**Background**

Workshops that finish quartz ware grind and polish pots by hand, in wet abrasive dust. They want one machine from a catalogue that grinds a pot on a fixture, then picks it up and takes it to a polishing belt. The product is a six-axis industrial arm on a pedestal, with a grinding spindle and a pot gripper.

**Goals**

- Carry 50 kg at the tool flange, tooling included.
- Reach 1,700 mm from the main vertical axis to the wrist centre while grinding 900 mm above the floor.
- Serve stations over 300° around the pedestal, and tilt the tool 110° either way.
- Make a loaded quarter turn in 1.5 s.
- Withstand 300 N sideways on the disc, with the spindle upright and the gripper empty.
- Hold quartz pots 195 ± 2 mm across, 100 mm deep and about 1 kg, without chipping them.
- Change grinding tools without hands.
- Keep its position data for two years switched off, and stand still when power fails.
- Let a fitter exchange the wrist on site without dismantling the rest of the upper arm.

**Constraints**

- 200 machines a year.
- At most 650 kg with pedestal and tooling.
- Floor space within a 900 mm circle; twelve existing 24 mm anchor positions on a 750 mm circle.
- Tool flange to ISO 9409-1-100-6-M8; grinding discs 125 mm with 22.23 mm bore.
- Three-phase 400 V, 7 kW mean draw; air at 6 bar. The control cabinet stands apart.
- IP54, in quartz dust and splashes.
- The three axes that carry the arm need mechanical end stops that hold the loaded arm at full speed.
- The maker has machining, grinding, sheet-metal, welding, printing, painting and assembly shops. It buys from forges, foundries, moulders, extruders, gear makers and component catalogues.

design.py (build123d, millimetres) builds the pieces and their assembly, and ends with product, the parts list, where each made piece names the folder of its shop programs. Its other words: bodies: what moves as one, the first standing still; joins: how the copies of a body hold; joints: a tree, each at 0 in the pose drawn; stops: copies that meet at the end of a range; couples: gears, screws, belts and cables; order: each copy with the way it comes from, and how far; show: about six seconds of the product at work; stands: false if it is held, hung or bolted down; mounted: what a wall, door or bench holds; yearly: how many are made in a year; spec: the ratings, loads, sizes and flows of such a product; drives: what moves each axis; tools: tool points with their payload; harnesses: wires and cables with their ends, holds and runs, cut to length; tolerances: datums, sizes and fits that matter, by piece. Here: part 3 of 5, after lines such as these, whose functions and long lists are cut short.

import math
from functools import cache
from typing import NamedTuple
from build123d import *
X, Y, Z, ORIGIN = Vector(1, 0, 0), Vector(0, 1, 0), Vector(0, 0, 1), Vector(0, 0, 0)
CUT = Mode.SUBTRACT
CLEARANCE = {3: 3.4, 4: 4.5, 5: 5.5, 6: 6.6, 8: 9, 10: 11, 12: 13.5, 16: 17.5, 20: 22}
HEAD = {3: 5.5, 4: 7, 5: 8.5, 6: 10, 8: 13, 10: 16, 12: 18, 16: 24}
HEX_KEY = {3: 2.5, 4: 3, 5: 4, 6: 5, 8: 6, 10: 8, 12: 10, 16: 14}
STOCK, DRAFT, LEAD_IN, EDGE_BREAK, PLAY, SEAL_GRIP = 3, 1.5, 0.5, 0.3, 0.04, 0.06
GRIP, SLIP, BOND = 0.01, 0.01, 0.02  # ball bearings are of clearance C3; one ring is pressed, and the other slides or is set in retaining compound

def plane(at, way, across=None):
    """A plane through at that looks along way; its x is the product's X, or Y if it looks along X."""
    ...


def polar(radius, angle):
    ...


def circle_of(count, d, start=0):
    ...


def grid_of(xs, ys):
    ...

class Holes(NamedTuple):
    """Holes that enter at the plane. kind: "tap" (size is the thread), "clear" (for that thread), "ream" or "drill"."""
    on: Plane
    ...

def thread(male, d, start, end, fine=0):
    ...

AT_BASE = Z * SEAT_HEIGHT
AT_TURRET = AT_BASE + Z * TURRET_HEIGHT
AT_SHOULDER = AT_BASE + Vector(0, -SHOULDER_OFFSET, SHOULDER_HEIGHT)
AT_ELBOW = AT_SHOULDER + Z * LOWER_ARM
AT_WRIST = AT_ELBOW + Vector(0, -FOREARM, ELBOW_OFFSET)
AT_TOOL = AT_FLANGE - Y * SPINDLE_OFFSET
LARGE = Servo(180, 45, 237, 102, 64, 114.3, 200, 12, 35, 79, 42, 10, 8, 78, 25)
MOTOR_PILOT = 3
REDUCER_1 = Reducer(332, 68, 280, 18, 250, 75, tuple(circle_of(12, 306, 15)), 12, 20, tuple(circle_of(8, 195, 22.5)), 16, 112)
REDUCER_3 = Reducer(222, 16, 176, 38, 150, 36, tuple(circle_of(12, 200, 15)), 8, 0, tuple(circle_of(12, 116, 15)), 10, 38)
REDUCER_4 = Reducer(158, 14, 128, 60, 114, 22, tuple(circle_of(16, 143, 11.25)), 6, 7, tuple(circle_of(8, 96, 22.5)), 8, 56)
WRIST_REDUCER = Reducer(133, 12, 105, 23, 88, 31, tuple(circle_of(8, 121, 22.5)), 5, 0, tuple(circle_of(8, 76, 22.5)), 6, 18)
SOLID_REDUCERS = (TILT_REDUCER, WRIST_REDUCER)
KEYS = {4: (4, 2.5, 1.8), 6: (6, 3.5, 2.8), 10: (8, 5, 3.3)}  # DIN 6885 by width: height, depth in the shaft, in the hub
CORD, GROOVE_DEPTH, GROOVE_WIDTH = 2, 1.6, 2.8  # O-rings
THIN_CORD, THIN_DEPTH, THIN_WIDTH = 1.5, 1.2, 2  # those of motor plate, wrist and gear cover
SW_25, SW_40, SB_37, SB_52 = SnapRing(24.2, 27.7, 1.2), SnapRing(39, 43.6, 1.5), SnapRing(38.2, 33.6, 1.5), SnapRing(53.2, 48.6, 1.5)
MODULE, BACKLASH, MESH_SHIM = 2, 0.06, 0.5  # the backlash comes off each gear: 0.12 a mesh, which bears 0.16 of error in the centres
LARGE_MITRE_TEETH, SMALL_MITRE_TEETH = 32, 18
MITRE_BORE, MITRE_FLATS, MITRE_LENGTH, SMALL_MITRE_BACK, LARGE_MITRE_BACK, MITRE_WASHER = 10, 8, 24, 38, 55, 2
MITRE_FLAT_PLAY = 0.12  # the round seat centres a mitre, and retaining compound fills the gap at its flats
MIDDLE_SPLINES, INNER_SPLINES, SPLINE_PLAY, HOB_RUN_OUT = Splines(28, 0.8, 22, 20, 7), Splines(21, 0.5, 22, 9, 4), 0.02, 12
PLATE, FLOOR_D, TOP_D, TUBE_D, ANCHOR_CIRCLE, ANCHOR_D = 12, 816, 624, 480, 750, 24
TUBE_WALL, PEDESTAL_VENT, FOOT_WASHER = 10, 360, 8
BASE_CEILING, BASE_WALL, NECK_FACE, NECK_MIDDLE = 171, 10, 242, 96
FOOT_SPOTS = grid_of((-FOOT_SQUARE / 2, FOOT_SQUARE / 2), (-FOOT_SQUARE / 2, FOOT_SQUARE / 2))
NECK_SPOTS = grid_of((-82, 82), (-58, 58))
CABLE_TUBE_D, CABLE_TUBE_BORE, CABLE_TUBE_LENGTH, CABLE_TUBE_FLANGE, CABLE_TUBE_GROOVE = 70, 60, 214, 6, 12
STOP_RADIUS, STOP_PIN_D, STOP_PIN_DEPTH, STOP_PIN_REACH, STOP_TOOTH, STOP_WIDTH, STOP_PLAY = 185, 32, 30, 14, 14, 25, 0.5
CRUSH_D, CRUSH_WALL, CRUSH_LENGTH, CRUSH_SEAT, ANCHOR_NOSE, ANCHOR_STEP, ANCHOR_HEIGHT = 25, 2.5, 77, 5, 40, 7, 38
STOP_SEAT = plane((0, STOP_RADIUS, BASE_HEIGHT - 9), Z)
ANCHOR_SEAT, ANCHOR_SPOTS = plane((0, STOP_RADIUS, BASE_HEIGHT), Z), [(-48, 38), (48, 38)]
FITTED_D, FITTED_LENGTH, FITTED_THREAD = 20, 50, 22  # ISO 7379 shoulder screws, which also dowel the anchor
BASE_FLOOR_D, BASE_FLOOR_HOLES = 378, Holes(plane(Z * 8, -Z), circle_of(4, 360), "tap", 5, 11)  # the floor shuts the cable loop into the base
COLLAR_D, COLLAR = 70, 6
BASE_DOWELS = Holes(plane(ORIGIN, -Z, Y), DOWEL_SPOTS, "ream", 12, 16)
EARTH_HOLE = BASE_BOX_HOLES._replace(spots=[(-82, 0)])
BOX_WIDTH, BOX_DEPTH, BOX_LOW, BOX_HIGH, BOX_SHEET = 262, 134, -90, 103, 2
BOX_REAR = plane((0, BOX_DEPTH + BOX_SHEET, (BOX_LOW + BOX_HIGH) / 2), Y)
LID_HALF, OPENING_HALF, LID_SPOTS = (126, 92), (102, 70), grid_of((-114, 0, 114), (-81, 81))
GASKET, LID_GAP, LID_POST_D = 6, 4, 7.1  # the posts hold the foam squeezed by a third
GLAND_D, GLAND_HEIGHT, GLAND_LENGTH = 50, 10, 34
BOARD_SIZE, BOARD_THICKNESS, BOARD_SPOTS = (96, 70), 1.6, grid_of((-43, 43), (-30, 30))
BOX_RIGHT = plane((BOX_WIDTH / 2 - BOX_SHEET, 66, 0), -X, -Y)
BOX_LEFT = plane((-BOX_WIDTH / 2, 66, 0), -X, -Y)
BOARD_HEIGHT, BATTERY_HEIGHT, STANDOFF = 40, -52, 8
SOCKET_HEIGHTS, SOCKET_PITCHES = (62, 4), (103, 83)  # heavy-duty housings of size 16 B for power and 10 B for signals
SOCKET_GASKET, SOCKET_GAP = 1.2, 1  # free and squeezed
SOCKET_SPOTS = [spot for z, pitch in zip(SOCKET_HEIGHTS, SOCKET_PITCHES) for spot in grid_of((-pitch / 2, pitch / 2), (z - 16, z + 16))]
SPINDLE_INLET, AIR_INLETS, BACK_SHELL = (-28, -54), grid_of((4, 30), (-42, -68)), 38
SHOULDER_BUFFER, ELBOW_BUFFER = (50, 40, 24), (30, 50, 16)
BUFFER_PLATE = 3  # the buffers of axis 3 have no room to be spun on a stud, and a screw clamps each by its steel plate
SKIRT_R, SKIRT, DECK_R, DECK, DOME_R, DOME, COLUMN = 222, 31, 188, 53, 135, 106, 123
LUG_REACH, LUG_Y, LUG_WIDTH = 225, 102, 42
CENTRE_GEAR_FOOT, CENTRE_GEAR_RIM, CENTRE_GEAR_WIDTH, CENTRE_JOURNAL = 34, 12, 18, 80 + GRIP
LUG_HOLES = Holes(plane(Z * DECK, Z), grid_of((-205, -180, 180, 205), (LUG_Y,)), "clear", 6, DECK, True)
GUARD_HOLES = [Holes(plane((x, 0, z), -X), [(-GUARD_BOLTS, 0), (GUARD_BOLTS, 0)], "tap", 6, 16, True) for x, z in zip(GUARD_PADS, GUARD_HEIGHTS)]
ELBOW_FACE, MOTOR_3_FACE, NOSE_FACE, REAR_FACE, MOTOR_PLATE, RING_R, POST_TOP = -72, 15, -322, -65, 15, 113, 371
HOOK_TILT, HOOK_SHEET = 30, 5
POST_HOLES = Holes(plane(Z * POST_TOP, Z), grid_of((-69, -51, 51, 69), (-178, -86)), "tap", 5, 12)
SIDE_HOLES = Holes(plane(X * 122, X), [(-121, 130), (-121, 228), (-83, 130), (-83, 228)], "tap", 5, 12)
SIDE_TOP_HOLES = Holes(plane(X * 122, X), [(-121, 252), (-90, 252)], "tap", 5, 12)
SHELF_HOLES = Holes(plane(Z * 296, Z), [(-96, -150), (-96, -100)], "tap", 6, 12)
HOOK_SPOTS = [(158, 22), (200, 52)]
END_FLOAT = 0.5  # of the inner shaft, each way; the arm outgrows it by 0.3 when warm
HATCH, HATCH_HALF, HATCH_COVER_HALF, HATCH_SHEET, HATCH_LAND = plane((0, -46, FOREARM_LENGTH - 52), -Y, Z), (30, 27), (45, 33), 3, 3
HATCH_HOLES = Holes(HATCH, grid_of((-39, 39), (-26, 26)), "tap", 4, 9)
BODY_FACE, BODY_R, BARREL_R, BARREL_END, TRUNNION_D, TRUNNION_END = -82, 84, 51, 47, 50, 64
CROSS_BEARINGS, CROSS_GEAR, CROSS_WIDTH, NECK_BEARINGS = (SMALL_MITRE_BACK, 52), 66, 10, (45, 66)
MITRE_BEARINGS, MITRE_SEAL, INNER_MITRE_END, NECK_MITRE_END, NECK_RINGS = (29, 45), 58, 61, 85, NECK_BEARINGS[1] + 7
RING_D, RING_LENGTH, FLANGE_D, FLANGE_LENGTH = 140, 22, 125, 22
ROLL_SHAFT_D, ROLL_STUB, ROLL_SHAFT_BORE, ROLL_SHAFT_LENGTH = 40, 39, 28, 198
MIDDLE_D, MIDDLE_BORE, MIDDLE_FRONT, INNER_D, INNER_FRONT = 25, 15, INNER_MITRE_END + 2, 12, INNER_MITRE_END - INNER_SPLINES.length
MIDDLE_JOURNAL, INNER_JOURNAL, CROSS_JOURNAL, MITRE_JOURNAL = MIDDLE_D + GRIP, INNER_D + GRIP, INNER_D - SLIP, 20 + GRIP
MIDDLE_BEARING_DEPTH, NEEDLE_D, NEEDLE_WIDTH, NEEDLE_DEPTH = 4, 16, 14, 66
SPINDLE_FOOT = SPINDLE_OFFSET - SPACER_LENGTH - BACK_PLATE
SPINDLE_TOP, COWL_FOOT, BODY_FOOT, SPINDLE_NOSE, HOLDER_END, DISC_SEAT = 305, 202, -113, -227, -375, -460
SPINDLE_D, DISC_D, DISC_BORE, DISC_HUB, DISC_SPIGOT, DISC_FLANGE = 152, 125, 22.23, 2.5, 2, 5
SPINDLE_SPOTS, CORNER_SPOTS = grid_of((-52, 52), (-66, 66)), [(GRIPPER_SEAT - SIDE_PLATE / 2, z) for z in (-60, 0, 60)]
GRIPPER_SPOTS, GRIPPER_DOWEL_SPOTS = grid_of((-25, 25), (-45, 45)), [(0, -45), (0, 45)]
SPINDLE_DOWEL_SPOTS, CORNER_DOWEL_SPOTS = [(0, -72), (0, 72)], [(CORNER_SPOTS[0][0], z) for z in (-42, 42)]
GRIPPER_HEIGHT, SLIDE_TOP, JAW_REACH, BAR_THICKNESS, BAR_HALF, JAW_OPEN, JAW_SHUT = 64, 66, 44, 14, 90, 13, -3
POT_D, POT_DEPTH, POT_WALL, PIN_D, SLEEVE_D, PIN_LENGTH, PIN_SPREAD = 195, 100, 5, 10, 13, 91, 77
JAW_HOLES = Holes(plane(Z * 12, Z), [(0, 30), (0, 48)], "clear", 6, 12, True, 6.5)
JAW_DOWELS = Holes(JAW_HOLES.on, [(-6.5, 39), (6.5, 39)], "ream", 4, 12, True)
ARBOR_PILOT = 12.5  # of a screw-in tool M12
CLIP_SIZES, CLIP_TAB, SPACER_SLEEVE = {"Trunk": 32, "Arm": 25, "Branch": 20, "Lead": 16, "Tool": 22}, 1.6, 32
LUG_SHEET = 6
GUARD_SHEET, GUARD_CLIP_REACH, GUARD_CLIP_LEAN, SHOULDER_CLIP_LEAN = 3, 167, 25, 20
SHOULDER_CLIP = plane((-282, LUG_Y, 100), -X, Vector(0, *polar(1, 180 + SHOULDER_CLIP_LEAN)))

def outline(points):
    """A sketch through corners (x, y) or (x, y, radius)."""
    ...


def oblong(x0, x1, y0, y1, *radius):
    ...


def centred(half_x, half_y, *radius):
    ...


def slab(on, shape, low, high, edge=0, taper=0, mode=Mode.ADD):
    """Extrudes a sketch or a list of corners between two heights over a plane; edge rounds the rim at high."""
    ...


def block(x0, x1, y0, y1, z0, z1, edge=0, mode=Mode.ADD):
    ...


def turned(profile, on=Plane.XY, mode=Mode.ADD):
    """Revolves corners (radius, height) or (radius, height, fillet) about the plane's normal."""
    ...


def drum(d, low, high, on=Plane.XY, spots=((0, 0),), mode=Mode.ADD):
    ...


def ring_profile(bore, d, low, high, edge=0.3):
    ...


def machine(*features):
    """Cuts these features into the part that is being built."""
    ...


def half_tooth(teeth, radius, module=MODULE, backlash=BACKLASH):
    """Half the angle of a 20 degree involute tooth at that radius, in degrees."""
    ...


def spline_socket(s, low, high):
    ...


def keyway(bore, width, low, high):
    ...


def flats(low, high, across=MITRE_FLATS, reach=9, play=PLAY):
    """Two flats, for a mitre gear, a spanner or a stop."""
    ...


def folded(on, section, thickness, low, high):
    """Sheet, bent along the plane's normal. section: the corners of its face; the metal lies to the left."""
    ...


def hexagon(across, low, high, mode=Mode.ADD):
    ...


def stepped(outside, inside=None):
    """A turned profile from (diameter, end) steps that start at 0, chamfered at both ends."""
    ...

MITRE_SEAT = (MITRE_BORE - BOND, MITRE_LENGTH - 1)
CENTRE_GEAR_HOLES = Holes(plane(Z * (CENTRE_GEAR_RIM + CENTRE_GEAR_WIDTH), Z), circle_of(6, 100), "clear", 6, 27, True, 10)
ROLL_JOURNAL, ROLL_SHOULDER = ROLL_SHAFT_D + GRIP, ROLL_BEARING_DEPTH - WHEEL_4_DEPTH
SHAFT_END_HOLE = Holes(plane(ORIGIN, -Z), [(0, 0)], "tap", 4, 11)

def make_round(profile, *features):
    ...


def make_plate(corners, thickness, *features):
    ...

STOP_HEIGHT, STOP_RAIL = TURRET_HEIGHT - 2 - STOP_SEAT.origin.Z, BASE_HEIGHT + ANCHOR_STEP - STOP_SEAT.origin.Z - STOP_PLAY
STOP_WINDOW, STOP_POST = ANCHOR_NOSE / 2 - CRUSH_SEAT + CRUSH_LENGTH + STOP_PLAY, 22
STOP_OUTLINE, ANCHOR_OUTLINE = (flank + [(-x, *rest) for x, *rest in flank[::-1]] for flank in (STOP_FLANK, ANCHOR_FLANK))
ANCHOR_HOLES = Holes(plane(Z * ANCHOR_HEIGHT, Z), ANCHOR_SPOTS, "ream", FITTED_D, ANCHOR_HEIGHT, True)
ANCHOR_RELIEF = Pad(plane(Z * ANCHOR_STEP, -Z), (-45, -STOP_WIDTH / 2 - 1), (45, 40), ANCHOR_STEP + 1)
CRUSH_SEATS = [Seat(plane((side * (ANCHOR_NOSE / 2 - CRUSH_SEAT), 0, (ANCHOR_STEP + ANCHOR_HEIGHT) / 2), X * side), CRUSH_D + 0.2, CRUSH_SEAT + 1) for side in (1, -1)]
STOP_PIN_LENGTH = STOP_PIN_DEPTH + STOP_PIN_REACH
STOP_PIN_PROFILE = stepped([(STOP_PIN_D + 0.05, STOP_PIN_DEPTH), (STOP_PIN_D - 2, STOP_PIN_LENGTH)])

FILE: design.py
def make_swing_stop():
    """The pin under the turret meets its tooth from either side, and the end of its window then bears on a crush tube"""
    with BuildPart() as part:
        slab(Plane.XZ, STOP_OUTLINE, -STOP_WIDTH / 2, STOP_WIDTH / 2)
        slab(Plane.XZ, oblong(-STOP_WINDOW, STOP_WINDOW, STOP_RAIL, STOP_RAIL + ANCHOR_HEIGHT - ANCHOR_STEP + 2 * STOP_PLAY, 3), -STOP_WIDTH, STOP_WIDTH, mode=CUT)
    return part.part


def make_stop_anchor():
    """Its nose reaches through the stop's window, holds the stop down and carries both crush tubes"""
    return make_plate(ANCHOR_OUTLINE, ANCHOR_HEIGHT, ANCHOR_HOLES, ANCHOR_RELIEF, *CRUSH_SEATS)


def make_crush_tube():
    return make_ring(CRUSH_D - 2 * CRUSH_WALL, CRUSH_D, CRUSH_LENGTH)


def make_stop_pin():
    with BuildPart() as part:
        turned(STOP_PIN_PROFILE)
        flats(STOP_PIN_DEPTH, STOP_PIN_LENGTH, STOP_TOOTH, STOP_PIN_D / 2)
    return part.part


# ======== Sheet metal

def make_box_tray():
    half, front = BOX_WIDTH / 2, plane(ORIGIN, Y)
    with BuildPart() as part:
        folded(Plane.XY, [(-half, BOX_DEPTH), (-half, 0), (half, 0), (half, BOX_DEPTH)], BOX_SHEET, BOX_LOW, BOX_HIGH)
        slab(Plane.YZ, [(-1, BOX_LOW), (BOX_DEPTH, BOX_LOW, 2.6), (BOX_DEPTH, BOX_HIGH, 2.6), (-1, BOX_HIGH)], -half - 1, half + 1, mode=Mode.INTERSECT)
        drum(GLAND_D + 0.5, 0, BOX_SHEET, plane(Z * GLAND_HEIGHT, Y), mode=CUT)
        drum(CLEARANCE[6], 0, BOX_SHEET, front, NECK_SPOTS + EARTH_HOLE.spots, CUT)
        drum(4.2, -BOX_SHEET, 0, BOX_RIGHT, [(x, y + BOARD_HEIGHT) for x, y in BOARD_SPOTS] + BATTERY_SPOTS, CUT)
        for z, pitch in zip(SOCKET_HEIGHTS, SOCKET_PITCHES):
            slab(BOX_LEFT, oblong(8.5 - pitch / 2, pitch / 2 - 8.5, z - 17.5, z + 17.5, 2), -BOX_SHEET, 0, mode=CUT)
        drum(5.4, -BOX_SHEET, 0, BOX_LEFT, SOCKET_SPOTS, CUT)
        drum(25.2, -BOX_SHEET, 0, BOX_LEFT, [SPINDLE_INLET], CUT)
        drum(12.2, -BOX_SHEET, 0, BOX_LEFT, AIR_INLETS, CUT)
    return part.part


BATTERY_SPOTS = [(-36, BATTERY_HEIGHT), (36, BATTERY_HEIGHT)]


def make_box_hood():
    with BuildPart() as part:
        folded(Plane.YZ, [(0, BOX_HIGH), (BOX_DEPTH, BOX_HIGH), (BOX_DEPTH, BOX_LOW), (0, BOX_LOW)], BOX_SHEET, -BOX_WIDTH / 2, BOX_WIDTH / 2)
        slab(BOX_REAR, centred(*OPENING_HALF, 8), -BOX_SHEET, 0, mode=CUT)
        drum(LID_POST_D, -BOX_SHEET, 0, BOX_REAR, LID_SPOTS, CUT)
    return part.part


def make_box_lid():
    with BuildPart() as part:
        slab(Plane.XY, centred(*LID_HALF, 8), 0, BOX_SHEET)
        drum(CLEARANCE[5], 0, BOX_SHEET, spots=LID_SPOTS, mode=CUT)
    return part.part


def make_lid_gasket():
    with BuildPart() as part:
        slab(Plane.XY, centred(LID_HALF[0] - 1, LID_HALF[1] - 1, 7), 0, GASKET)
        slab(Plane.XY, centred(OPENING_HALF[0] + 1, OPENING_HALF[1] + 1, 9), 0, GASKET, mode=CUT)
        drum(LID_POST_D + 0.4, 0, GASKET, spots=LID_SPOTS, mode=CUT)
    return part.part


def make_base_floor():
    with BuildPart() as part:
        drum(BASE_FLOOR_D, 0, BOX_SHEET)
        drum(CLEARANCE[BASE_FLOOR_HOLES.size], 0, BOX_SHEET, spots=BASE_FLOOR_HOLES.spots, mode=CUT)
    return part.part


def make_dust_collar():
    """It is drawn over the trunk's sleeve, and turns with it over the mouth of the cable tube"""
    with BuildPart() as part:
        turned(oblong(CLIP_SIZES["Trunk"] / 2, COLLAR_D / 2, 0, COLLAR))
    return part.part


def make_hatch_cover():
    with BuildPart() as part:
        slab(Plane.XY, centred(*HATCH_COVER_HALF, 6), 0, HATCH_SHEET)
        drum(CLEARANCE[HATCH_HOLES.size], 0, HATCH_SHEET, spots=HATCH_HOLES.spots, mode=CUT)
    return part.part


def make_platform():
    with BuildPart() as part:
        slab(Plane.XY, [(-78, -55, 2), (-25, -55, 2), (-25, -38, 2), (25, -38, 2), (25, -55, 2), (78, -55, 2), (78, 55, 2), (-78, 55, 2)], 0, 3)
        drum(CLEARANCE[5], 0, 3, plane(-AT_PLATFORM.Y * Y, Z), POST_HOLES.spots, CUT)
    return part.part


AT_PLATFORM, AT_SHELF, AT_GUARD, AT_SIDE_BRACKET = Vector(0, -132, POST_TOP), Vector(-96, -125, 296), Vector(-159, -51, 299), Vector(122, -130, 116)
AT_CONNECTOR_PLATE, USER_SOCKET, SHELF_CLIP = AT_SIDE_BRACKET + X * 3, Vector(29, 68, 55), (-21, 52)
HOOK_CLIP = Plane(origin=(HOOK_SHEET, 156, -50), x_dir=Y, z_dir=X)


def shifted(holes, origin):
    """The plane of a casting's holes, as seen from the origin of the piece that is screwed there."""
    return Plane(holes.on.origin - origin, holes.on.x_dir, holes.on.z_dir)


def make_shelf():
    with BuildPart() as part:
        folded(Plane.YZ, [(-88, -25), (-45, 0), (81, 0)], 3, AT_GUARD.X - AT_SHELF.X, 14)  # the hose guard is welded to this edge at both its ends
        block(-22, 20, -100, -38, -40, 10, mode=CUT)
        drum(CLEARANCE[6], 0, 3, shifted(SHELF_HOLES, AT_SHELF), SHELF_HOLES.spots, CUT)
        drum(CLEARANCE[6], 0, 3, spots=[SHELF_CLIP, (-50, 0)], mode=CUT)
        drum(CLEARANCE[5], -5, 8, plane((-42, -45, 0), Vector(0, -25, 43).normalized()), [(0, -17), (0, -39)], CUT)
    return part.part


def make_hose_guard():
    with BuildPart() as part:
        folded(Plane.XY, [(0, -180), (0, 0), (36, 0)], 3, -30, 44)
        slab(Plane.YZ, [(4, 44), (-130, 44, 8), (-177, 0, 3), (-151, -26, 3), (-117, 9, 4), (-10, 9), (-10, 0), (4, 0)], -5, 40, mode=Mode.INTERSECT)
        slab(Plane.XZ, [(-5, -30), (36, -30), (36, 44, 20), (-5, 44)], -5, 190, mode=Mode.INTERSECT)
    return part.part


def make_hooked_plate():
    tab = Plane(origin=(0, 141, 41), x_dir=Vector(0, 3, 4), z_dir=Vector(0, 4, -3))
    with BuildPart() as part:
        folded(Plane.XY, [(0, 200), (0, 0), (218, 0)], HOOK_SHEET, -160, 50)
        slab(Plane.YZ, [(-1, 0), (44, 0, 24), (66, 44, 22), (137, 44), (197, -1), (197, -160, 4), (165, -160, 4), (165, -78, 4), (-1, -78)], -1, 220, mode=Mode.INTERSECT)
        with BuildPart(mode=Mode.PRIVATE) as ear:
            folded(tab, [(-5, 0), (13, 0), (13, 44)], HOOK_SHEET, 2, 64)
            slab(Plane(tab.origin, X, tab.x_dir), [(-1, 2), (14, 2), (46, 12, 4), (14, 64), (-1, 64)], -6, 14, mode=Mode.INTERSECT)
        add(ear.part)
        drum(CLEARANCE[6], 0, HOOK_SHEET, plane(ORIGIN, Y), HOOK_SPOTS, CUT)
        drum(CLEARANCE[6], -HOOK_SHEET, 0, HOOK_CLIP, [(0, 0), (-26, 76), (-52, 76)], CUT)
    return part.part


def make_side_bracket():
    with BuildPart() as part:
        folded(Plane.XZ, [(40, 180), (0, 180), (0, 0)], 3, -176, 0)
        slab(Plane.YZ, oblong(62, 200, -20, 122, 5), -1, 4, mode=CUT)
        slab(Plane.YZ, oblong(95, 150, 134, 158, 3), -1, 4, mode=CUT)
        slab(Plane.XY, [(14, 0), (40, 18), (40, 0)], 170, 181, mode=CUT)
        drum(CLEARANCE[5], 170, 181, spots=[(28, 140), (28, 166)], mode=CUT)
        drum(CLEARANCE[5], 0, 3, shifted(SIDE_HOLES, AT_SIDE_BRACKET), SIDE_HOLES.spots + SIDE_TOP_HOLES.spots, CUT)
    return part.part


def make_connector_plate():
    face = plane(USER_SOCKET, -Y)
    with BuildPart() as part:
        folded(Plane.XY, [(52, USER_SOCKET.Y + 2), (0, USER_SOCKET.Y + 2), (0, 0)], 2, 2, 124)
        drum(25.2, -2, 0, face, [(0, 0), (0, 47)], CUT)
        drum(18, -2, 0, face, [(0, -36)], CUT)
        drum(CLEARANCE[3], -2, 0, face, grid_of((-15, 15), (-15, 15, 32, 62)), CUT)
        drum(CLEARANCE[5], 0, 6, shifted(SIDE_HOLES, AT_CONNECTOR_PLATE), SIDE_HOLES.spots, CUT)
    return part.part


def make_upper_guard():
    with BuildPart() as part:
        folded(Plane.YZ, [(-31, 0), (27, 0), (43, -16)], 3, -70, 70)
        slab(plane((0, 27, 0), Vector(0, 1, 1).normalized()), oblong(-22, 22, 4, 40), -1, 4, mode=CUT)
        drum(CLEARANCE[6], 0, 3, spots=GUARD_HOLES[1].spots, mode=CUT)
    return part.part


def make_lower_guard():
    tongue = [(44, -84, 20), (20, -GUARD_CLIP_REACH - 12, 8), (-12, -GUARD_CLIP_REACH - 12, 8), (-12, -84, 6)]  # it carries a clip
    with BuildPart() as part:
        slab(Plane.XY, [(-70, 78, 8), (70, 78, 8), (70, -54, 6), (44, -54, 3), *tongue, (-44, -84, 6), (-44, -54, 3), (-70, -54, 6)], 0, GUARD_SHEET)
        drum(CLEARANCE[6], 0, GUARD_SHEET, spots=GUARD_HOLES[0].spots + [(-44, 56), (44, 56), (0, -GUARD_CLIP_REACH)], mode=CUT)
    return part.part


AT_LEFT_LUG, AT_RIGHT_LUG = Vector(-LUG_REACH, LUG_Y, DECK), Vector(LUG_REACH, LUG_Y, DECK)
MOTOR_CLIP = plane(AT_RIGHT_LUG + Vector(LUG_SHEET - 68, 0, 100), X, Z)
SHOULDER_CLIP_HOLE, MOTOR_CLIP_HOLE = (Holes(plane(clip.origin - lug, clip.z_dir), [(0, 0)], "tap", 6, LUG_SHEET, True)
                                       for clip, lug in ((SHOULDER_CLIP, AT_LEFT_LUG), (MOTOR_CLIP, AT_RIGHT_LUG)))
MOTOR_BRACKET_HOLES = Holes(shifted(LUG_HOLES, AT_RIGHT_LUG).offset(LUG_SHEET), LUG_HOLES.spots[2:], "clear", 6, LUG_SHEET, True)


def make_shoulder_bracket(drilled=(SHOULDER_CLIP_HOLE,)):
    x, _, z = SHOULDER_CLIP_HOLE.on.origin
    with BuildPart() as part:
        folded(Plane.XZ, [(x, z + 14), (x, 0), (58, 0)], LUG_SHEET, -19, 19)
        drum(CLEARANCE[6], 0, LUG_SHEET, shifted(LUG_HOLES, AT_LEFT_LUG), LUG_HOLES.spots[:2], CUT)
        machine(*drilled)
    return part.part


def make_motor_bracket(drilled=(MOTOR_CLIP_HOLE, MOTOR_BRACKET_HOLES)):
    with BuildPart() as part:
        folded(Plane.XZ, [(-68, 115), (-68, 0), (-8, 0)], LUG_SHEET, -19, 19)
        machine(*drilled)
    return part.part


# ======== Bought units

def ring_groove(bore, face, way):
    r = (bore + CORD) / 2
    turned(oblong(r - GROOVE_WIDTH / 2, r + GROOVE_WIDTH / 2, face, face + way * GROOVE_DEPTH), mode=CUT)


def round_socket(mouth, d):
    turned([(0, -28), (d / 2, -28), (d / 2, 0), (d / 2 - 2, 0), (d / 2 - 2, -10), (d / 2 - 4, -10), (d / 2 - 4, -0.5), (0, -0.5)], mouth)


def screw_heads(on, spots, d):
    """The low heads of a unit's own screws."""
    drum(HEAD[d], -1, d / 2, on, spots)
    for spot in spots:
        slab(on, Pos(*spot) * outline(circle_of(6, 1.15 * HEX_KEY[d])), 0.2, d / 2, mode=CUT)


def motor_ring(m):
    return round(m.pilot) + 3


def case_ring(r):
    return r.spigot_d + 2


def carrier_ring(r):
    """It lies inside the bolt circle, or outside where the bolts come from the grease room."""
    circle, hole = 2 * math.hypot(*r.carrier_spots[0]), CLEARANCE[r.carrier_bolt]
    return round(circle + hole) + 2 if r == REDUCER_4 else round(circle - hole) - 7


@cache
def make_servo(m):
    """Stator, brake and encoder; z runs from the mounting face to the cap."""
    half, notch = m.square / 2, m.spots()[0][0] - HEAD[m.bolt] / 2 - 2
    with BuildPart() as part:
        slab(Plane.XY, oblong(-half, half, -half, half, 0.1 * m.square), 0, m.length, edge=1.5)
        for k in range(4):
            slab(Plane.XY.rotated((0, 0, 90 * k)), oblong(notch, m.square, notch, m.square, 5), m.flange, m.length, mode=CUT)
        pitch = notch / 7.5
        with Locations(*[(x, side * pitch * (k + 2.4), (m.flange + m.length) / 2 + 2) for x in (-half, half) for side in (-1, 1) for k in range(5)]):
            Box(5, pitch / 2, m.length - m.flange - 16, mode=CUT)  # cooling ribs
        for z in (m.flange + 6, m.length - 5):  # seams of the end shields
            slab(Plane.XY, outline(centred(half + 1, half + 1)) - outline(centred(half - 0.6, half - 0.6)), z, z + 0.8, mode=CUT)
        turned([(0, m.length), (m.cap_d / 2 + 1, m.length), (m.cap_d / 2 - 1, m.length + m.cap, 1.5), (0, m.length + m.cap)])
        drum(0.05 * m.cap_d, m.length + 2, m.length + m.cap, spots=circle_of(30, m.cap_d + 1, 6), mode=CUT)
        drum(m.pilot - PLAY, -MOTOR_PILOT, 0)
        if m == LARGE:
            slab(Plane.XY, [(-15, -half + 2), (-15, -half - 24, 14), (15, -half - 24, 14), (15, -half + 2)], 2, 50)
            screw_heads(plane((half, 0, m.flange - 2), X), [(4 - notch, 0), (notch - 4, 0)], 4)
            with Locations(*[Rot(0, 0, 90 * k) * Pos(half, side * notch, m.flange / 2) for k in range(4) for side in (-1, 1)]):
                Box(5, 4, m.flange - 14, mode=CUT)  # flutes that set off the corner bosses
        power, encoder = (mouth.origin for mouth in m.sockets())
        if m.encoder_reach:
            block(max(power.X - 19, -notch), min(power.X + 19, notch), half - 4, half + 8, power.Z - 20, power.Z + 20, edge=2)
            block(-15, 15, 20, encoder.Y - 22, encoder.Z - 15, encoder.Z + 15, edge=3)
        for mouth, d in zip(m.sockets(), (24, 20)):
            round_socket(mouth, d)
        drum(CLEARANCE[m.bolt], 0, m.flange, spots=m.spots(), mode=CUT)
        ring_groove(motor_ring(m), 0, 1)
        turned([(r and r + 0.03, z) for r, z in rotor_profile(m, 0.1)], mode=CUT)
    return part.part


def rotor_profile(m, gap=0):
    journal, core = m.shaft_d / 2 + 2.5, 0.27 * m.square
    return [(0, -m.collar), (journal, -m.collar), (journal, 25 - gap), (core, 25 - gap), (core, m.length - 50 + gap), (journal, m.length - 50 + gap),
            (journal, m.length - 24 - gap), (core, m.length - 24 - gap), (core, m.length - 18 + gap), (6, m.length - 18 + gap), (6, m.length + 15 + gap), (0, m.length + 15 + gap)]


def shaft_end(m):
    return Holes(plane(Z * -m.shaft, -Z), [(0, 0)], "tap", m.end_screw, 2.5 * m.end_screw)

@cache
def make_rotor(m):
    """Rotor with its brake disc, keyed shaft and tapped end."""
    height, sunk, _ = KEYS[m.key]
    with BuildPart() as part:
        turned(rotor_profile(m))
        turned([(0, -m.shaft), (m.shaft_d / 2 - 1, -m.shaft), (m.shaft_d / 2 - 0.01, 1 - m.shaft), (m.shaft_d / 2 - 0.01, -m.collar), (0, -m.collar)])
        block(m.shaft_d / 2 - sunk, m.shaft_d / 2 - sunk + height, PLAY / 2 - m.key / 2, m.key / 2 - PLAY / 2, 3 - m.shaft, -m.collar - 3)
        machine(shaft_end(m))
    return part.part


def fit_play(r):
    """What comes off a reducer's centring diameters."""
    return 4 * PLAY if r.spigot_d > 150 else 2 * PLAY


def carrier_holes(r):
    on = plane(Z * r.output, Z)
    return Holes(on, r.carrier_spots, "clear", r.carrier_bolt, r.output + r.spigot, True) if r == REDUCER_4 else Holes(on, r.carrier_spots, "tap", r.carrier_bolt, 2 * r.carrier_bolt + 3)


@cache
def make_case(r):
    bore, spigot, nose = (r.carrier_d - fit_play(r)) / 2 + PLAY, (r.spigot_d - fit_play(r)) / 2, max(r.output - 22, r.flange) if r not in SOLID_REDUCERS else RING_LENGTH
    front = [(spigot, r.flange), (spigot, nose)] if nose > r.flange else []
    with BuildPart() as part:
        turned([(bore, -r.spigot), (spigot - 1, -r.spigot), (spigot, 1 - r.spigot), (spigot, 0), (r.flange_d / 2, 0), (r.flange_d / 2, r.flange, 1), *front, (bore, nose),
                (bore, 6), (bore + 3, 6), (bore + 3, 8 - r.spigot), (bore, 8 - r.spigot)])
        machine(Holes(plane(Z * r.flange, Z), r.case_spots, "clear", r.case_bolt, r.flange, True, r.case_sunk))
        ring_groove(case_ring(r), 0, 1)
    return part.part


@cache
def make_carrier(r):
    """The output with its crankshafts and cycloidal discs."""
    outside, bore = (r.carrier_d - fit_play(r)) / 2, r.input_d / 2 + 0.03
    middle = [(0, r.output), (0, 20.1), (bore, 20.1)] if r in SOLID_REDUCERS else [(bore, r.output)]
    with BuildPart() as part:
        turned([(bore, -r.spigot), (outside, -r.spigot), (outside, 8.04 - r.spigot), (outside + 3, 8.04 - r.spigot), (outside + 3, 5.96), (outside, 5.96),
                (outside, r.output - LEAD_IN), (outside - LEAD_IN, r.output), *middle, (bore, -3.96), (bore + 2, -3.96), (bore + 2, -12.04), (bore, -12.04)])
        machine(carrier_holes(r))
        if r not in SOLID_REDUCERS:
            ring_groove(carrier_ring(r), r.output, -1)
    return part.part


def input_body(r, low, high):
    drum(r.input_d - PLAY, low, high)
    drum(r.input_d + 4 - PLAY, -12, -4)


SWING_INPUT_HOLES = Holes(plane(Z * (-CENTRE_GEAR_FOOT - 3), -Z), CENTRE_GEAR_HOLES.spots, "tap", 6, 15)


def make_swing_input():
    with BuildPart() as part:
        input_body(REDUCER_1, -CENTRE_GEAR_FOOT - 3, 30)
        drum(CABLE_TUBE_D + 2, -50, 50, mode=CUT)
        machine(SWING_INPUT_HOLES)
    return part.part


def make_input_gear(r, m, gap):
    """It sits on the motor's shaft; gap is the thickness of the casting between reducer and motor."""
    end = m.shaft - gap
    with BuildPart() as part:
        input_body(r, m.collar - gap, r.output - 6)
        drum(m.shaft_d, -gap, end + 1, mode=CUT)
        keyway(m.shaft_d, m.key, -gap, end + 1)
        machine(Holes(plane(Z * r.output, Z), [(0, 0)], "clear", m.end_screw, r.output - end, True, r.output - end - 17))
    return part.part


def make_roll_input():
    rear = -REDUCER_4.spigot - 6
    with BuildPart() as part:
        input_body(REDUCER_4, rear, 14)
        drum(ROLL_STUB, rear, -11, mode=CUT)
        drum(30, -12, 14, mode=CUT)
        keyway(ROLL_STUB, 6, rear, -12)
    return part.part


WRIST_INPUT_SHOULDER = BODY_FACE + LARGE_MITRE_BACK + MESH_SHIM
WRIST_INPUT_HOLE = SHAFT_END_HOLE._replace(on=plane(Z * (WRIST_INPUT_SHOULDER - MITRE_SEAT[1]), -Z))


@cache
def make_wrist_input():
    with BuildPart() as part:
        drum(MITRE_SEAT[0], WRIST_INPUT_SHOULDER - MITRE_SEAT[1], WRIST_INPUT_SHOULDER)
        flats(-60, 0, play=MITRE_FLAT_PLAY)
        input_body(WRIST_REDUCER, WRIST_INPUT_SHOULDER, 20)
        machine(WRIST_INPUT_HOLE)
    return part.part


def mitre_teeth(teeth, face, hub):
    """A mitre gear with its apex at the origin. hub: the profile from behind the teeth round to the front."""
    cone = MODULE * teeth / math.sqrt(2)

    def point(distance, height):
        rise = height * distance / cone
        return (distance + rise) / math.sqrt(2), (distance - rise) / math.sqrt(2)

    toe = point(cone - face, -1.4 * MODULE)
    turned([toe, point(cone - face, MODULE), point(cone, MODULE), point(cone, -2 * MODULE), *hub])
    gaps = []
    for distance in (cone - face - 1, cone + 1):
        corners = []
        for height in (-2.5, -1.2, 0, 1.1, 2.3):
            radius, z = point(distance, height)
            angle = 180 / teeth - math.sqrt(2) * half_tooth(teeth * math.sqrt(2), cone + height)
            corners = [(*polar(radius, -angle), z), *corners, (*polar(radius, angle), z)]
        face_plane = Plane(origin=(distance / math.sqrt(2), 0, distance / math.sqrt(2)), z_dir=(1, 0, 1))
        gaps.append(Wire.make_polygon([Vector(c) * (distance / Vector(c).dot(face_plane.z_dir)) for c in corners]))
    gap = Solid.make_loft(gaps, ruled=True)
    add([gap.rotate(Axis.Z, (k + 0.5) * 360 / teeth) for k in range(teeth)], mode=CUT)


def flatted_bore(back):
    with BuildSketch(mode=Mode.PRIVATE) as bore:
        Circle(MITRE_BORE / 2)
        Rectangle(MITRE_FLATS, 20, mode=Mode.INTERSECT)
    slab(Plane.XY, bore.sketch, 0, back, mode=CUT)
    turned([(0, back - 2), (MITRE_BORE / 2 - 1.5, back - 2), (MITRE_BORE / 2 + LEAD_IN, back), (0, back)], mode=CUT)


def make_small_mitre():
    front = SMALL_MITRE_BACK - MITRE_LENGTH
    with BuildPart() as part:
        mitre_teeth(SMALL_MITRE_TEETH, 7, [(10, 22), (10, 34), (7, 34), (7, SMALL_MITRE_BACK), (0, SMALL_MITRE_BACK), (0, front), (10, front)])
        flatted_bore(SMALL_MITRE_BACK)
    return part.part


def make_tilt_mitre():
    front = LARGE_MITRE_BACK - MITRE_LENGTH
    with BuildPart() as part:
        mitre_teeth(LARGE_MITRE_TEETH, 10, [(24, 38), (13, 40), (13, LARGE_MITRE_BACK), (0, LARGE_MITRE_BACK), (0, front), (19, front)])
        flatted_bore(LARGE_MITRE_BACK)
    return part.part


def make_inner_mitre():
    front, shoulder, end, journal = SMALL_MITRE_BACK - MITRE_LENGTH, MITRE_BEARINGS[0] - MESH_SHIM, INNER_MITRE_END, MITRE_JOURNAL / 2
    with BuildPart() as part:
        mitre_teeth(SMALL_MITRE_TEETH, 7, [(11.8, 22), (11.8, shoulder), (journal, shoulder), (journal, end - 3), (journal - 1, end), (0, end), (0, front), (10, front)])
        spline_socket(INNER_SPLINES, INNER_FRONT - END_FLOAT, end)
    return part.part


def make_neck_mitre():
    shoulder, end, journal, seat, floor = NECK_BEARINGS[0], NECK_MITRE_END, ROLL_JOURNAL / 2, (32 + BOND) / 2, MITRE_BEARINGS[1] + 7
    with BuildPart() as part:
        mitre_teeth(LARGE_MITRE_TEETH, 10, [(21.5, 36), (21.5, shoulder), (journal, shoulder), (journal, end - 3), (journal - 1, end), (10, end), (10, MIDDLE_FRONT - 1),
                                            (12, MIDDLE_FRONT - 1), (12, MITRE_SEAL), (13, MITRE_SEAL), (13, floor), (seat, floor), (seat, 28 + LEAD_IN), (seat + LEAD_IN, 28), (21, 28)])
        turned(oblong(SW_40.groove / 2, journal + 1, NECK_RINGS, NECK_RINGS + SW_40.width()), mode=CUT)
        spline_socket(MIDDLE_SPLINES, MIDDLE_FRONT - 1.5, end)
    return part.part


SPINDLE_HOLES = Holes(plane(Y * SPINDLE_FOOT, Y), SPINDLE_SPOTS, "tap", 8, 17)
SPINDLE_GLANDS, SPINDLE_PORTS = [Vector(x, -88.5, 137) for x in (-16, 17)], [Vector(x, -85, 198) for x in (-14, 4)]  # power, switches; tool release, purge
TAPER = [(0, 48.4), (8.8, 48.4), (15.875, 0), (0, 0)]  # ISO 7388-1, size 30
DRAWBAR = 18
HOLDER_HOLES = [Holes(plane(Z * (SPINDLE_NOSE - 2 + TAPER[0][1]), Z), [(0, 0)], "tap", 12, 24), Holes(plane(Z * (HOLDER_END + 5), -Z), [(0, 0)], "tap", 12, 21)]
SPINDLE_SHAFT = [(0, SPINDLE_NOSE - 2), (26, SPINDLE_NOSE - 2), (26, -70), (38, -70), (38, 90), (16, 90), (16, 230), (0, 230)]


def make_spindle():
    r = SPINDLE_D / 2
    with BuildPart() as part:
        turned([(0, SPINDLE_NOSE), (63, SPINDLE_NOSE, 1.5), (63, -205, 1.5), (56, -205), (56, -199), (53, -197), (53, -127), (66, -127), (66, BODY_FOOT), (r - 3, BODY_FOOT),
                (r - 3, COWL_FOOT), (r, COWL_FOOT), (r, SPINDLE_TOP, 3), (0, SPINDLE_TOP)])
        with Locations(*[Rot(0, 0, a) * Pos(r, 0, (BODY_FOOT + SPINDLE_TOP) / 2) for a in range(5, 360, 10)]):
            Box(14, 4, SPINDLE_TOP - BODY_FOOT, mode=CUT)  # cooling fins
        with BuildPart(mode=Mode.PRIVATE) as grille:
            for radius in range(14, 63, 8):
                turned(oblong(radius, radius + 4, SPINDLE_TOP - 5, SPINDLE_TOP))
            with Locations(*[Rot(0, 0, a) * Pos(0, 0, SPINDLE_TOP) for a in range(15, 180, 30)]):
                Box(SPINDLE_D, 2.5, 20, mode=CUT)
        add(grille.part, mode=CUT)
        slab(Plane.XY, [(-33, -76), (33, -76), (58, -48), (58, -30), (-58, -30), (-58, -48)], BODY_FOOT + 6, 232)  # wiring duct
        slab(Plane.XY, [(-33.7, -77.5), (33.7, -77.5), (56, -52.5), (-56, -52.5)], 140, 218)  # its cover
        slab(Plane.XY, outline(oblong(-60, 60, -80, -48)) - outline([(-32.5, -75), (32.5, -75), (57.5, -47), (-57.5, -47)]), 100, 101, mode=CUT)
        for side in (-1, 1):
            flank = plane((45.5 * side, -62, 0), Vector(28 * side, -25).normalized(), Z)
            screw_heads(flank.offset(1.5), [(148, -6 * side), (210, -6 * side)], 4)
            screw_heads(flank, [(108, -6 * side)], 4)
            slab(flank, oblong(-100, -74, -7, 7, 6), -5, 1, mode=CUT)
            screw_heads(flank.offset(-5), [(-92, 0)], 5)
        turned(oblong(67.5, 68.5, SPINDLE_TOP - 1, SPINDLE_TOP), mode=CUT)  # seam of the grille
        screw_heads(plane(Z * -205, Z), circle_of(12, 119, 15)[3:], 3)  # round the nose's collar
        block(-3, 3, -77, -73, BODY_FOOT, 0, mode=CUT)
        block(-35, 35, -101, -70, 2, 117, edge=2)  # terminal box with its glands
        for z in (72, 82):
            block(-36, 36, -102, -100, z, z + 1.5, mode=CUT)
        for gland in SPINDLE_GLANDS:
            turned([(0, -20), (12, -20), (12, -13), (9, -13), (9, -10), (11, -10), (11, 0, 3), (5, 0), (5, -4), (0, -4)], plane(gland, Z))
        drum(36, 70, 84, plane((-4, 0, 172), -Y))  # air manifold
        screw_heads(plane((-4, -84, 172), -Y), [polar(13, a) for a in (225, 270, 315)], 3)
        for port in SPINDLE_PORTS:
            turned([(0, -30), (7, -30), (7, 0, 2), (2, 0), (2, -8), (0, -8)], plane(port, Z))
        block(-62, 62, 44, SPINDLE_FOOT, -84, 84, edge=2)  # foot
        block(6, 40, 36, 78, -224, -197, edge=2)  # purge air block
        turned([(x and x + 0.03, z + math.copysign(0.05, z)) for x, z in SPINDLE_SHAFT], mode=CUT)
        machine(SPINDLE_HOLES, Holes(SPINDLE_HOLES.on, SPINDLE_DOWEL_SPOTS, "ream", 8, 10))
    return part.part


def make_spindle_shaft():
    with BuildPart() as part:
        turned(SPINDLE_SHAFT)
        turned(TAPER, Plane.XY.offset(SPINDLE_NOSE - 2), CUT)
        drum(12, -DRAWBAR, 0, HOLDER_HOLES[0].on)
    return part.part


def make_holder():
    with BuildPart() as part:
        turned(TAPER, Plane.XY.offset(SPINDLE_NOSE - 2))
        turned([(0, SPINDLE_NOSE - 2), (15.875, SPINDLE_NOSE - 2), (15.875, -232), (25, -232), (25, -238), (22, -240), (25, -242), (25, -262), (22, -264), (27, -271), (31, -271, 1.5),
                (31, -294, 1.5), (25, -294), (25, -360), (27.5, -361), (27.5, -365), (25, -366), (27.5, -368), (27.5, HOLDER_END, 2), (0, HOLDER_END)])
        machine(*HOLDER_HOLES)
        drum(ARBOR_PILOT, HOLDER_END, HOLDER_END + 5, mode=CUT)
        drum(6, -295, -282, spots=circle_of(6, 62), mode=CUT)
    return part.part


def make_disc():
    return make_round([(DISC_BORE / 2, 0), (30, 0), (32, 1.5), (34, 0), (DISC_D / 2, 0, 1), (DISC_D / 2, -8, 1), (42, -8), (38, -DISC_HUB), (DISC_BORE / 2, -DISC_HUB)])


GRIPPER_HOLES = Holes(plane(ORIGIN, -Z), GRIPPER_SPOTS, "tap", 8, 16)
SLIDE_HOLES = Holes(plane(Z * SLIDE_TOP, Z), JAW_HOLES.spots, "tap", 6, 12)
GRIPPER_PORTS = [Vector(72, y, 18) for y in (-22, -6)]


def slide_section(play=0):
    return [(-16 - play, 40 - play), (16 + play, 40 - play), (16 + play, 54 + play), (11 + play, 54 + play), (11 + play, SLIDE_TOP),
            (-11 - play, SLIDE_TOP), (-11 - play, 54 + play), (-16 - play, 54 + play)]


def make_gripper():
    """z runs from its seat toward the jaws, which slide along Y."""
    with BuildPart() as part:
        slab(Plane.XY, oblong(-38, 38, -61, 61, 2), 0, GRIPPER_HEIGHT, edge=1)
        slab(Plane.XY, [(-37, -60), (-24, -78), (24, -78), (37, -60), (37, 60), (24, 78), (-24, 78), (-37, 60)], 34, GRIPPER_HEIGHT - 1)
        slab(Plane.XZ, slide_section(PLAY), -80, 80, mode=CUT)
        block(-17, 17, -17, 17, 38, GRIPPER_HEIGHT + 1)  # cover of the pinion
        drum(12, GRIPPER_HEIGHT, GRIPPER_HEIGHT + 1, mode=CUT)
        screw_heads(plane(Z * (GRIPPER_HEIGHT + 0.3), Z), grid_of((-12, 12), (-12, 12)), 3)
        drum(13, GRIPPER_HEIGHT - 8, GRIPPER_HEIGHT, spots=grid_of((-27, 27), (-45, 45)), mode=CUT)
        screw_heads(plane((0, 61, 22), Y), [(-14, 0), (14, 0)], 5)  # they clamp the jaw sensors
        block(-9, 9, -17, 17, 42, 52, mode=CUT)
        block(-39, -35, -40, 40, 0, 7, mode=CUT)  # sensor slot
        drum(8, -3, 0, plane(X * -38, -X), grid_of((-50, -38, 38, 50), (-32,)), CUT)
        block(36, 58, -38, 10, 6, 30, edge=1)  # double check valve, which holds the pot when a hose fails
        screw_heads(plane(X * 58, X), [(-32.5, 18), (4.5, 18)], 4)
        for port in GRIPPER_PORTS:
            turned([(0, -16), (5, -16), (5, 0), (2, 0), (2, -8), (0, -8)], plane(port, X))
        machine(GRIPPER_HOLES, Holes(GRIPPER_HOLES.on, GRIPPER_DOWEL_SPOTS, "ream", 6, 8))
    return part.part


def make_slide():
    with BuildPart() as part:
        slab(Plane.XZ, slide_section(), -92, -17 + JAW_SHUT)
        block(0.05, 8, -18, 22, 43, 51)  # rack
        machine(SLIDE_HOLES, Holes(SLIDE_HOLES.on, JAW_DOWELS.spots, "ream", 4, 6))
    return part.part


def make_pot():
    r = POT_D / 2
    return make_round([(0, 0), (r, 0, 42), (r, POT_DEPTH), (r - POT_WALL, POT_DEPTH), (r - POT_WALL, POT_WALL, 42 - POT_WALL), (0, POT_WALL)])


# ======== Standard parts

@cache
def make_screw(d, length):
    r = HEAD[d] / 2
    with BuildPart() as part:
        turned([(0, -length), (d / 2 - 0.5, -length), (d / 2, 0.5 - length), (d / 2, 0), (r, 0), (r, 0.9 * d), (r - 0.1 * d, d), (0, d)])
        hexagon(HEX_KEY[d], 0.45 * d, d, CUT)
    return part.part


@cache
def make_button_screw(d, length):
    r, height = {3: 2.85, 4: 3.8, 5: 4.75, 6: 5.25, 8: 7}[d], 0.55 * d
    with BuildPart() as part:
        turned([(0, -length), (d / 2 - 0.5, -length), (d / 2, 0.5 - length), (d / 2, 0), (r, 0), (r, 0.2 * height), (0.75 * r, 0.72 * height), (0.42 * r, height), (0, height)])
        hexagon({3: 2, 4: 2.5, 5: 3, 6: 3.7, 8: 5}[d], 0.4 * height, height, CUT)
    return part.part


def make_nut(d, across, height):
    with BuildPart() as part:
        hexagon(across, 0, height)
        turned(ring_profile(d, 1.16 * across, 0, height, 0.09 * height), mode=Mode.INTERSECT)
    return part.part


def make_lock_nut(d, across, height, top):
    with BuildPart() as part:
        add(make_nut(d, across, height))
        turned([(d / 2, height), (0.47 * across, height), (0.4 * across, top), (d / 2, top)])
    return part.part


def make_countersunk_screw(d, length):
    with BuildPart() as part:
        turned([(0, -length), (0.4 * d, -length), (d / 2, 0.1 * d - length), (d / 2, -0.62 * d), (1.12 * d, 0), (0, 0)])
        hexagon(5, -3.5, 0, CUT)
    return part.part


def make_hexagon_bolt(d, length):
    with BuildPart() as part:
        add(make_nut(d, 1.5 * d, 0.625 * d))
        turned([(0, -length), (d / 2 - 0.6, -length), (d / 2, 0.6 - length), (d / 2, 0), (0.7 * d, 0), (0.7 * d, 0.625 * d), (0, 0.625 * d)])
    return part.part


def make_flanged_screw():
    with BuildPart() as part:
        add(make_button_screw(6, 12))
        drum(13.6, 0, 1.2)
    return part.part


def make_buffer(size, stud):
    with BuildPart() as part:
        slab(Plane.XY, centred(size[0] / 2, size[1] / 2, 3), 0, size[2], edge=2)
        drum(stud, -stud - 4, 0)
    return part.part


def make_elbow_buffer():
    length, width, height = ELBOW_BUFFER
    with BuildPart() as part:
        slab(Plane.XY, centred(length / 2, width / 2, 3), 0, height, edge=2)
        machine(Holes(plane(Z * height, Z), [(0, 0)], "clear", 8, height, True, height - BUFFER_PLATE))
    return part.part


def make_gland():
    r = GLAND_D / 2
    with BuildPart() as part:
        turned([(0, -12), (r, -12), (r, 0), (r + 1, 0), (r + 1, GLAND_LENGTH, 6), (0, GLAND_LENGTH)])
        hexagon(55, 0, 7)
        hexagon(55, 14, 26)
        drum(CLIP_SIZES["Trunk"], -12, GLAND_LENGTH, mode=CUT)
    return part.part


def make_tube_bush():
    r = CABLE_TUBE_BORE / 2
    return make_round([(r - 2, -14), (r, -14), (r, 0), (r + 3, 0), (r + 3, 6, 1), (r - 4, 6, 5), (r - 4, -8)])


def make_plug(d, length, key):
    with BuildPart() as part:
        turned([(0, -length), (d / 2 - 0.6, -length), (d / 2, 0.6 - length), (d / 2, -0.6), (d / 2 - 0.6, 0), (0, 0)])
        hexagon(key, -4, 0, CUT)
    return part.part


def make_shoulder_screw():
    r, tip = (FITTED_D - PLAY) / 2, -FITTED_LENGTH - FITTED_THREAD
    with BuildPart() as part:
        turned([(0, tip), (7.5, tip), (8, tip + 0.5), (8, -FITTED_LENGTH), (r, -FITTED_LENGTH), (r, 0), (15, 0), (15, 13), (14, 14), (0, 14)])
        hexagon(10, 7, 14, CUT)
    return part.part


def make_ring(bore, d, height):
    return make_round(oblong(bore / 2, d / 2, 0, height))


def make_dowel(d, length):
    return make_round(stepped([(d, length)]))


def make_inner_ring(bore, d, width):
    return make_ring(bore, bore + 0.32 * (d - bore), width)


def make_outer_ring(bore, d, width):
    return make_round(ring_profile(bore + 0.32 * (d - bore) + 0.6, d, 0, width))


def make_thin_ring(bore, d, width, outer):
    """A ring of a thin section bearing, with its raceway."""
    pitch, ball = (bore + d) / 2, (d - bore) / 4
    with BuildPart() as part:
        turned(ring_profile(*((pitch + 0.6 * ball, d) if outer else (bore, pitch - 0.6 * ball)), 0, width, 0.04 * width))
        with Locations((0, 0, width / 2)):
            Torus(pitch / 2, 0.52 * ball, mode=CUT)
    return part.part


def make_caged_balls(bore, d, width, count):
    radius, ball = (bore + d) / 4, (d - bore) / 4
    with BuildPart() as part:
        turned(oblong(radius - 0.175 * ball, radius + 0.175 * ball, width / 2 - 0.2 * ball, width / 2 + 0.6 * ball))
        with Locations((0, 0, width / 2)), PolarLocations(radius, count):
            Sphere(ball / 2)
    return part.part


def make_o_ring(bore, cord=CORD):
    with BuildPart() as part:
        Torus((bore + cord) / 2, cord / 2)
    return part.part


def make_laid_ring(groove):
    """An O-ring as it lies in a groove that isn't round."""
    with BuildPart() as part:
        with BuildSketch(Plane(groove.path @ 0, x_dir=Z, z_dir=groove.path % 0)):
            Circle(THIN_CORD / 2)
        sweep(path=groove.path)
    return part.part


def make_lip_seal(shaft, d, width):
    """Its rubber jacket is larger than its seat."""
    r0, r1, wall = shaft / 2, (d + SEAL_GRIP) / 2, min((d - shaft) / 8, 1.5)
    return make_round([(r0 + 0.7 * wall, 0), (r1, 0), (r1, width), (r1 - wall, width), (r1 - wall, wall), (r0 + 1.7 * wall, wall), (r0 + 1.3 * wall, width - 1), (r0, width - 1), (r0, width - 2)])


def make_key(width, length):
    with BuildPart() as part:
        with BuildSketch():
            SlotOverall(length, width)
        extrude(amount=KEYS[width][0])
    return part.part


def make_circlip(bore, d, thickness):
    with BuildPart() as part:
        turned(oblong(bore / 2, d / 2, 0, thickness))
        block(0, d, -1.5, 1.5, 0, thickness, mode=CUT)
    return part.part


def make_snap_ring(ring):
    return make_circlip(*sorted((ring.groove, ring.rim)), ring.thickness)


def make_needle_cup():
    """With a lip at each end."""
    lip, r = INNER_D / 2 + 0.02, NEEDLE_D / 2
    return make_round([(lip, 0), (r, 0, 0.5), (r, NEEDLE_WIDTH, 0.5), (lip, NEEDLE_WIDTH), (lip, NEEDLE_WIDTH - 2.5), (r - 0.5, NEEDLE_WIDTH - 2.5), (r - 0.5, 2.5), (lip, 2.5)])


def make_needles():
    return make_round(oblong(INNER_D / 2, NEEDLE_D / 2 - 0.53, 2.6, NEEDLE_WIDTH - 2.6))


def make_clinch_nut():
    return make_round([(2, -0.9), (2.7, -0.9), (2.7, 0), (3.95, 0), (3.95, 2), (2, 2)])


def clip_centre(d):
    return Vector(d / 2 + 12, 0, d / 2 + 2)


def make_clip(d):
    """P-clip: its bolt stands at the origin, and the cable runs along Y."""
    with BuildPart() as part:
        block(-7.5, clip_centre(d).X, -7.5, 7.5, 0, CLIP_TAB)
        turned(ring_profile(d, d + 3.8, -8, 8, 0.5), plane(clip_centre(d), Y))
        drum(CLEARANCE[6], 0, CLIP_TAB, mode=CUT)
    return part.part


def make_socket_gasket(pitch):
    half = pitch / 2
    with BuildPart() as part:
        slab(Plane.XY, centred(half + 5, 21.5, 4), 0, SOCKET_GASKET)
        slab(Plane.XY, centred(half - 9, 17.5, 3), 0, SOCKET_GASKET, mode=CUT)
        drum(CLEARANCE[4], 0, SOCKET_GASKET, spots=grid_of((-half, half), (-16, 16)), mode=CUT)
    return part.part


def make_heavy_socket(pitch):
    half = pitch / 2
    with BuildPart() as part:
        slab(Plane.XY, centred(half + 5, 21.5, 4), 0, 4)
        slab(Plane.XY, centred(half - 5, 21, 5), 4, 28)
        slab(Plane.XY, centred(half - 9.5, 17, 3), -12, 0)
        slab(Plane.XY, centred(half - 9.5, 17, 3), 16, 28, mode=CUT)
        drum(CLEARANCE[4], 0, 4, spots=grid_of((-half, half), (-16, 16)), mode=CUT)
    return part.part


def make_power_inlet():
    with BuildPart() as part:
        turned([(0, -14), (12.5, -14), (12.5, 0), (17, 0), (17, 3), (11.5, 3), (11.5, 22), (10, 22), (10, 8), (0, 8)])
        drum(2, 8, 17, spots=circle_of(5, 12))
        drum(2, 8, 19)  # the earth pin leads
    return part.part


def make_panel_socket():
    with BuildPart() as part:
        turned([(0, -BACK_SHELL), (6, -BACK_SHELL), (7, -28), (11, -26), (11, -14), (12.5, -14), (12.5, 0), (17, 0), (17, 3), (15, 3), (15, 16), (13, 16), (13, 12), (0, 12)])
        drum(2, 6, 12, spots=circle_of(9, 18) + circle_of(3, 7), mode=CUT)
    return part.part


def make_air_union():
    with BuildPart() as part:
        hexagon(14, 0, 5)
        drum(12, -16, 0)
        drum(10, 5, 12)
        drum(4, -16, 12, mode=CUT)
    return part.part


def make_battery():
    with BuildPart() as part:
        slab(Plane.XY, oblong(-41, 41, -15, 15, 3), 0, BOARD_THICKNESS)
        block(-29, 29, -14.5, 14.5, 0, 14)
        drum(26, -25, 25, plane(Z * 16, X))
        drum(CLEARANCE[3], 0, 2, spots=[(x, 0) for x, _ in BATTERY_SPOTS], mode=CUT)
    return part.part


def make_junction_board():
    with BuildPart() as part:
        slab(Plane.XY, oblong(-BOARD_SIZE[0] / 2, BOARD_SIZE[0] / 2, -BOARD_SIZE[1] / 2, BOARD_SIZE[1] / 2), 0, BOARD_THICKNESS)
        drum(3.2, 0, BOARD_THICKNESS, spots=BOARD_SPOTS, mode=CUT)
    return part.part


# ======== Where the copies stand, and which body carries them

PIECES, PLACES, BODIES = {}, {}, {"base": []}
BASE, TURRET, ARM, ELBOW, WRIST, TOOL = (Pos(p) for p in (AT_BASE, AT_TURRET, AT_SHOULDER, AT_ELBOW, AT_WRIST, AT_TOOL))
BOX = BASE * Pos(0, NECK_FACE, NECK_MIDDLE)
FLIP = Rot(180, 0, 0)
ORANGE, TEAL, VIOLET, GREY, BLACK = "#cf620c paint", "#0d7fa8 paint", "#7876ec paint", "#a6a4a6 paint", "blackened steel"
IRON, ALUMINIUM, STEEL, FRAME_STEEL, GEAR_STEEL = "ductile iron", "aluminium 6061-T6", "mild steel S235", "structural steel S355", "case-hardening steel 16MnCr5"
CAST_ALUMINIUM, TOUGH_STEEL = "aluminium A356", "alloy steel 42CrMo4"  # the castings are brought to T6 before machining, and the bar comes quenched and tempered


def piece(name, entry, on):
    PIECES[name], PLACES[name] = entry, []
    for body, places in on.items():
        for place in places if isinstance(places, list) else [places]:
            PLACES[name].append(place)
            BODIES.setdefault(body.replace("_", " "), []).append(f"{name}-{len(PLACES[name])}")


def made(name, material, finish, **on):
    piece(name, {"folder": name.lower().replace(" ", "_"), "material": material, "finish": finish}, on)


def bought(name, text, material=None, finish=None, grams=None, threads=None, **on):
    piece(name, {key: value for key, value in dict(bought=text, material=material, finish=finish, grams=grams, threads=threads).items() if value}, on)


def at(frame, holes, lift=0):
    return [frame * place for place in holes.places(lift)]


def up(place, z):
    return place * Pos(0, 0, z)


def facing(frame, point, way, across=None):
    return frame * plane(point, way, across).location


def meshing(bearing, wheel_teeth, teeth, wheel_turn=0):
    """The turn of a gear that stands at that bearing from a wheel and meshes with it."""
    return Rot(0, 0, bearing + 180 + ((bearing - wheel_turn) * wheel_teeth - 180) / teeth)


def servo(name, m, text, kilograms, stators, rotors):
    bought(f"{name} motor", text, "steel", ORANGE, 750 * kilograms, **stators)
    bought(f"{name} rotor", text, "steel", "steel", 250 * kilograms, shaft_end(m).threads(), **rotors)
    bought(f"{name} motor ring", f"ORING {motor_ring(m)}x{CORD}", **{b: [up(p, GROOVE_DEPTH / 2) for p in ps] for b, ps in stators.items()})


def motor_bolts(m, places):
    return [place * Pos(x, y, m.flange) for place in places for x, y in m.spots()]


def reducer(name, r, text, kilograms, cases, carriers, share=400):
    """share: the grams of each kilogram that are in the case."""
    bought(f"{name} case", text, "steel", ORANGE if r in (REDUCER_1, REDUCER_3, REDUCER_4) else "steel", share * kilograms, **cases)
    bought(f"{name} carrier", text, "steel", "steel", (960 - share) * kilograms, None if r == REDUCER_4 else carrier_holes(r).threads(), **carriers)
    bought(f"{name} case ring", f"ORING {case_ring(r)}x{CORD}", **{b: up(p, GROOVE_DEPTH / 2) for b, p in cases.items()})
    if r not in SOLID_REDUCERS:
        bought(f"{name} carrier ring", f"ORING {carrier_ring(r)}x{CORD}", **{b: up(p, r.output - GROOVE_DEPTH / 2) for b, p in carriers.items()})


def case_bolts(r, place):
    return [place * Pos(x, y, r.flange - r.case_sunk) for x, y in r.case_spots]


def laid_ring(name, groove, **on):
    bought(name, f"O-ring {groove.path.length / math.pi - THIN_CORD:.0f} x {THIN_CORD}, nbr", "rubber NBR", "black rubber", 1,
           **{body: up(frame * groove.on.location, -THIN_DEPTH / 2) for body, frame in on.items()})


def plug(name, port, length, key, grams, **on):
    bought(name, f"taper screw plug DIN906 M{port.size}x{port.fine}, steel, hexagon socket {key}", STEEL, BLACK, grams,
           [{**thread(True, port.size, ORIGIN, Z * -length, port.fine), "taper": "1:16"}], **on)


GROUND_GEAR = f"module {MODULE}, {{}} teeth, case-hardened 60 HRC, flanks ground to grade 5"


def gear(name, wheel, grams, **on):
    bought(name, f"precision spur gear, {GROUND_GEAR.format(wheel.teeth)}, {wheel.width} wide, bore {wheel.bore} H6 with keyway", GEAR_STEEL, "ground steel", grams, **on)


def buffer(name, size, stud, grams, **on):
    bought(name, "polyurethane buffer {} x {} x {}, 95 Shore A, on a steel plate with M{} stud".format(*size, stud), "rubber", "#cf620c plastic", grams, [thread(True, stud, ORIGIN, Z * (-stud - 4))], **on)


def bearing(name, text, grams, *seats):
    """seats: (body of the outer ring, body of the inner ring, place), those of one body together."""
    for ring, k in (("outer", 0), ("inner", 1)):
        on = {}
        for seat in seats:
            on.setdefault(seat[k], []).append(seat[2])
        bought(f"{name} {ring} ring", text, grams and "bearing steel", grams and "ground steel", grams and grams / 2, **on)


def floating_bearing(name, text, grams, seat):
    """Its outer ring slides in its bore, and only the balls hold it."""
    outer, inner, place = seat
    for part, body, mass in zip(("outer ring", "inner ring", "balls"), (outer, inner, inner), grams):
        bought(f"{name} {part}", text, "bearing steel", "ground steel", mass, **{body: place})


# ---- Pedestal and base
made("Floor flange", FRAME_STEEL, VIOLET, base=Pos())
made("Pedestal tube", FRAME_STEEL, VIOLET, base=Pos(0, 0, PLATE))
made("Top plate", FRAME_STEEL, VIOLET, base=up(BASE, -PLATE))
made("Base", IRON, ORANGE, base=BASE)
bought("Foot dowel", "ISO2338 12x24", base=at(BASE, BASE_DOWELS, -13))
UNDER_FOOT = [BASE * Pos(x, y, -PLATE) * FLIP for x, y in FOOT_SPOTS]
bought("Foot washer", f"heavy washer DIN 7349 21 x 44 x {FOOT_WASHER}, hardened", "steel", BLACK, 74, base=UNDER_FOOT)
bought("Foot bolt", "ISO4017 M20x45", finish=BLACK, base=[up(p, FOOT_WASHER) for p in UNDER_FOOT])  # class 8.8, drawn to 110 kN
made("Swing stop", "wear steel 450 HB", BLACK, base=BASE * STOP_SEAT.location)
made("Stop anchor", TOUGH_STEEL, BLACK, base=BASE * ANCHOR_SEAT.location)
made("Crush tube", STEEL, "zinc steel", base=[BASE * ANCHOR_SEAT.location * seat.on.location for seat in CRUSH_SEATS])
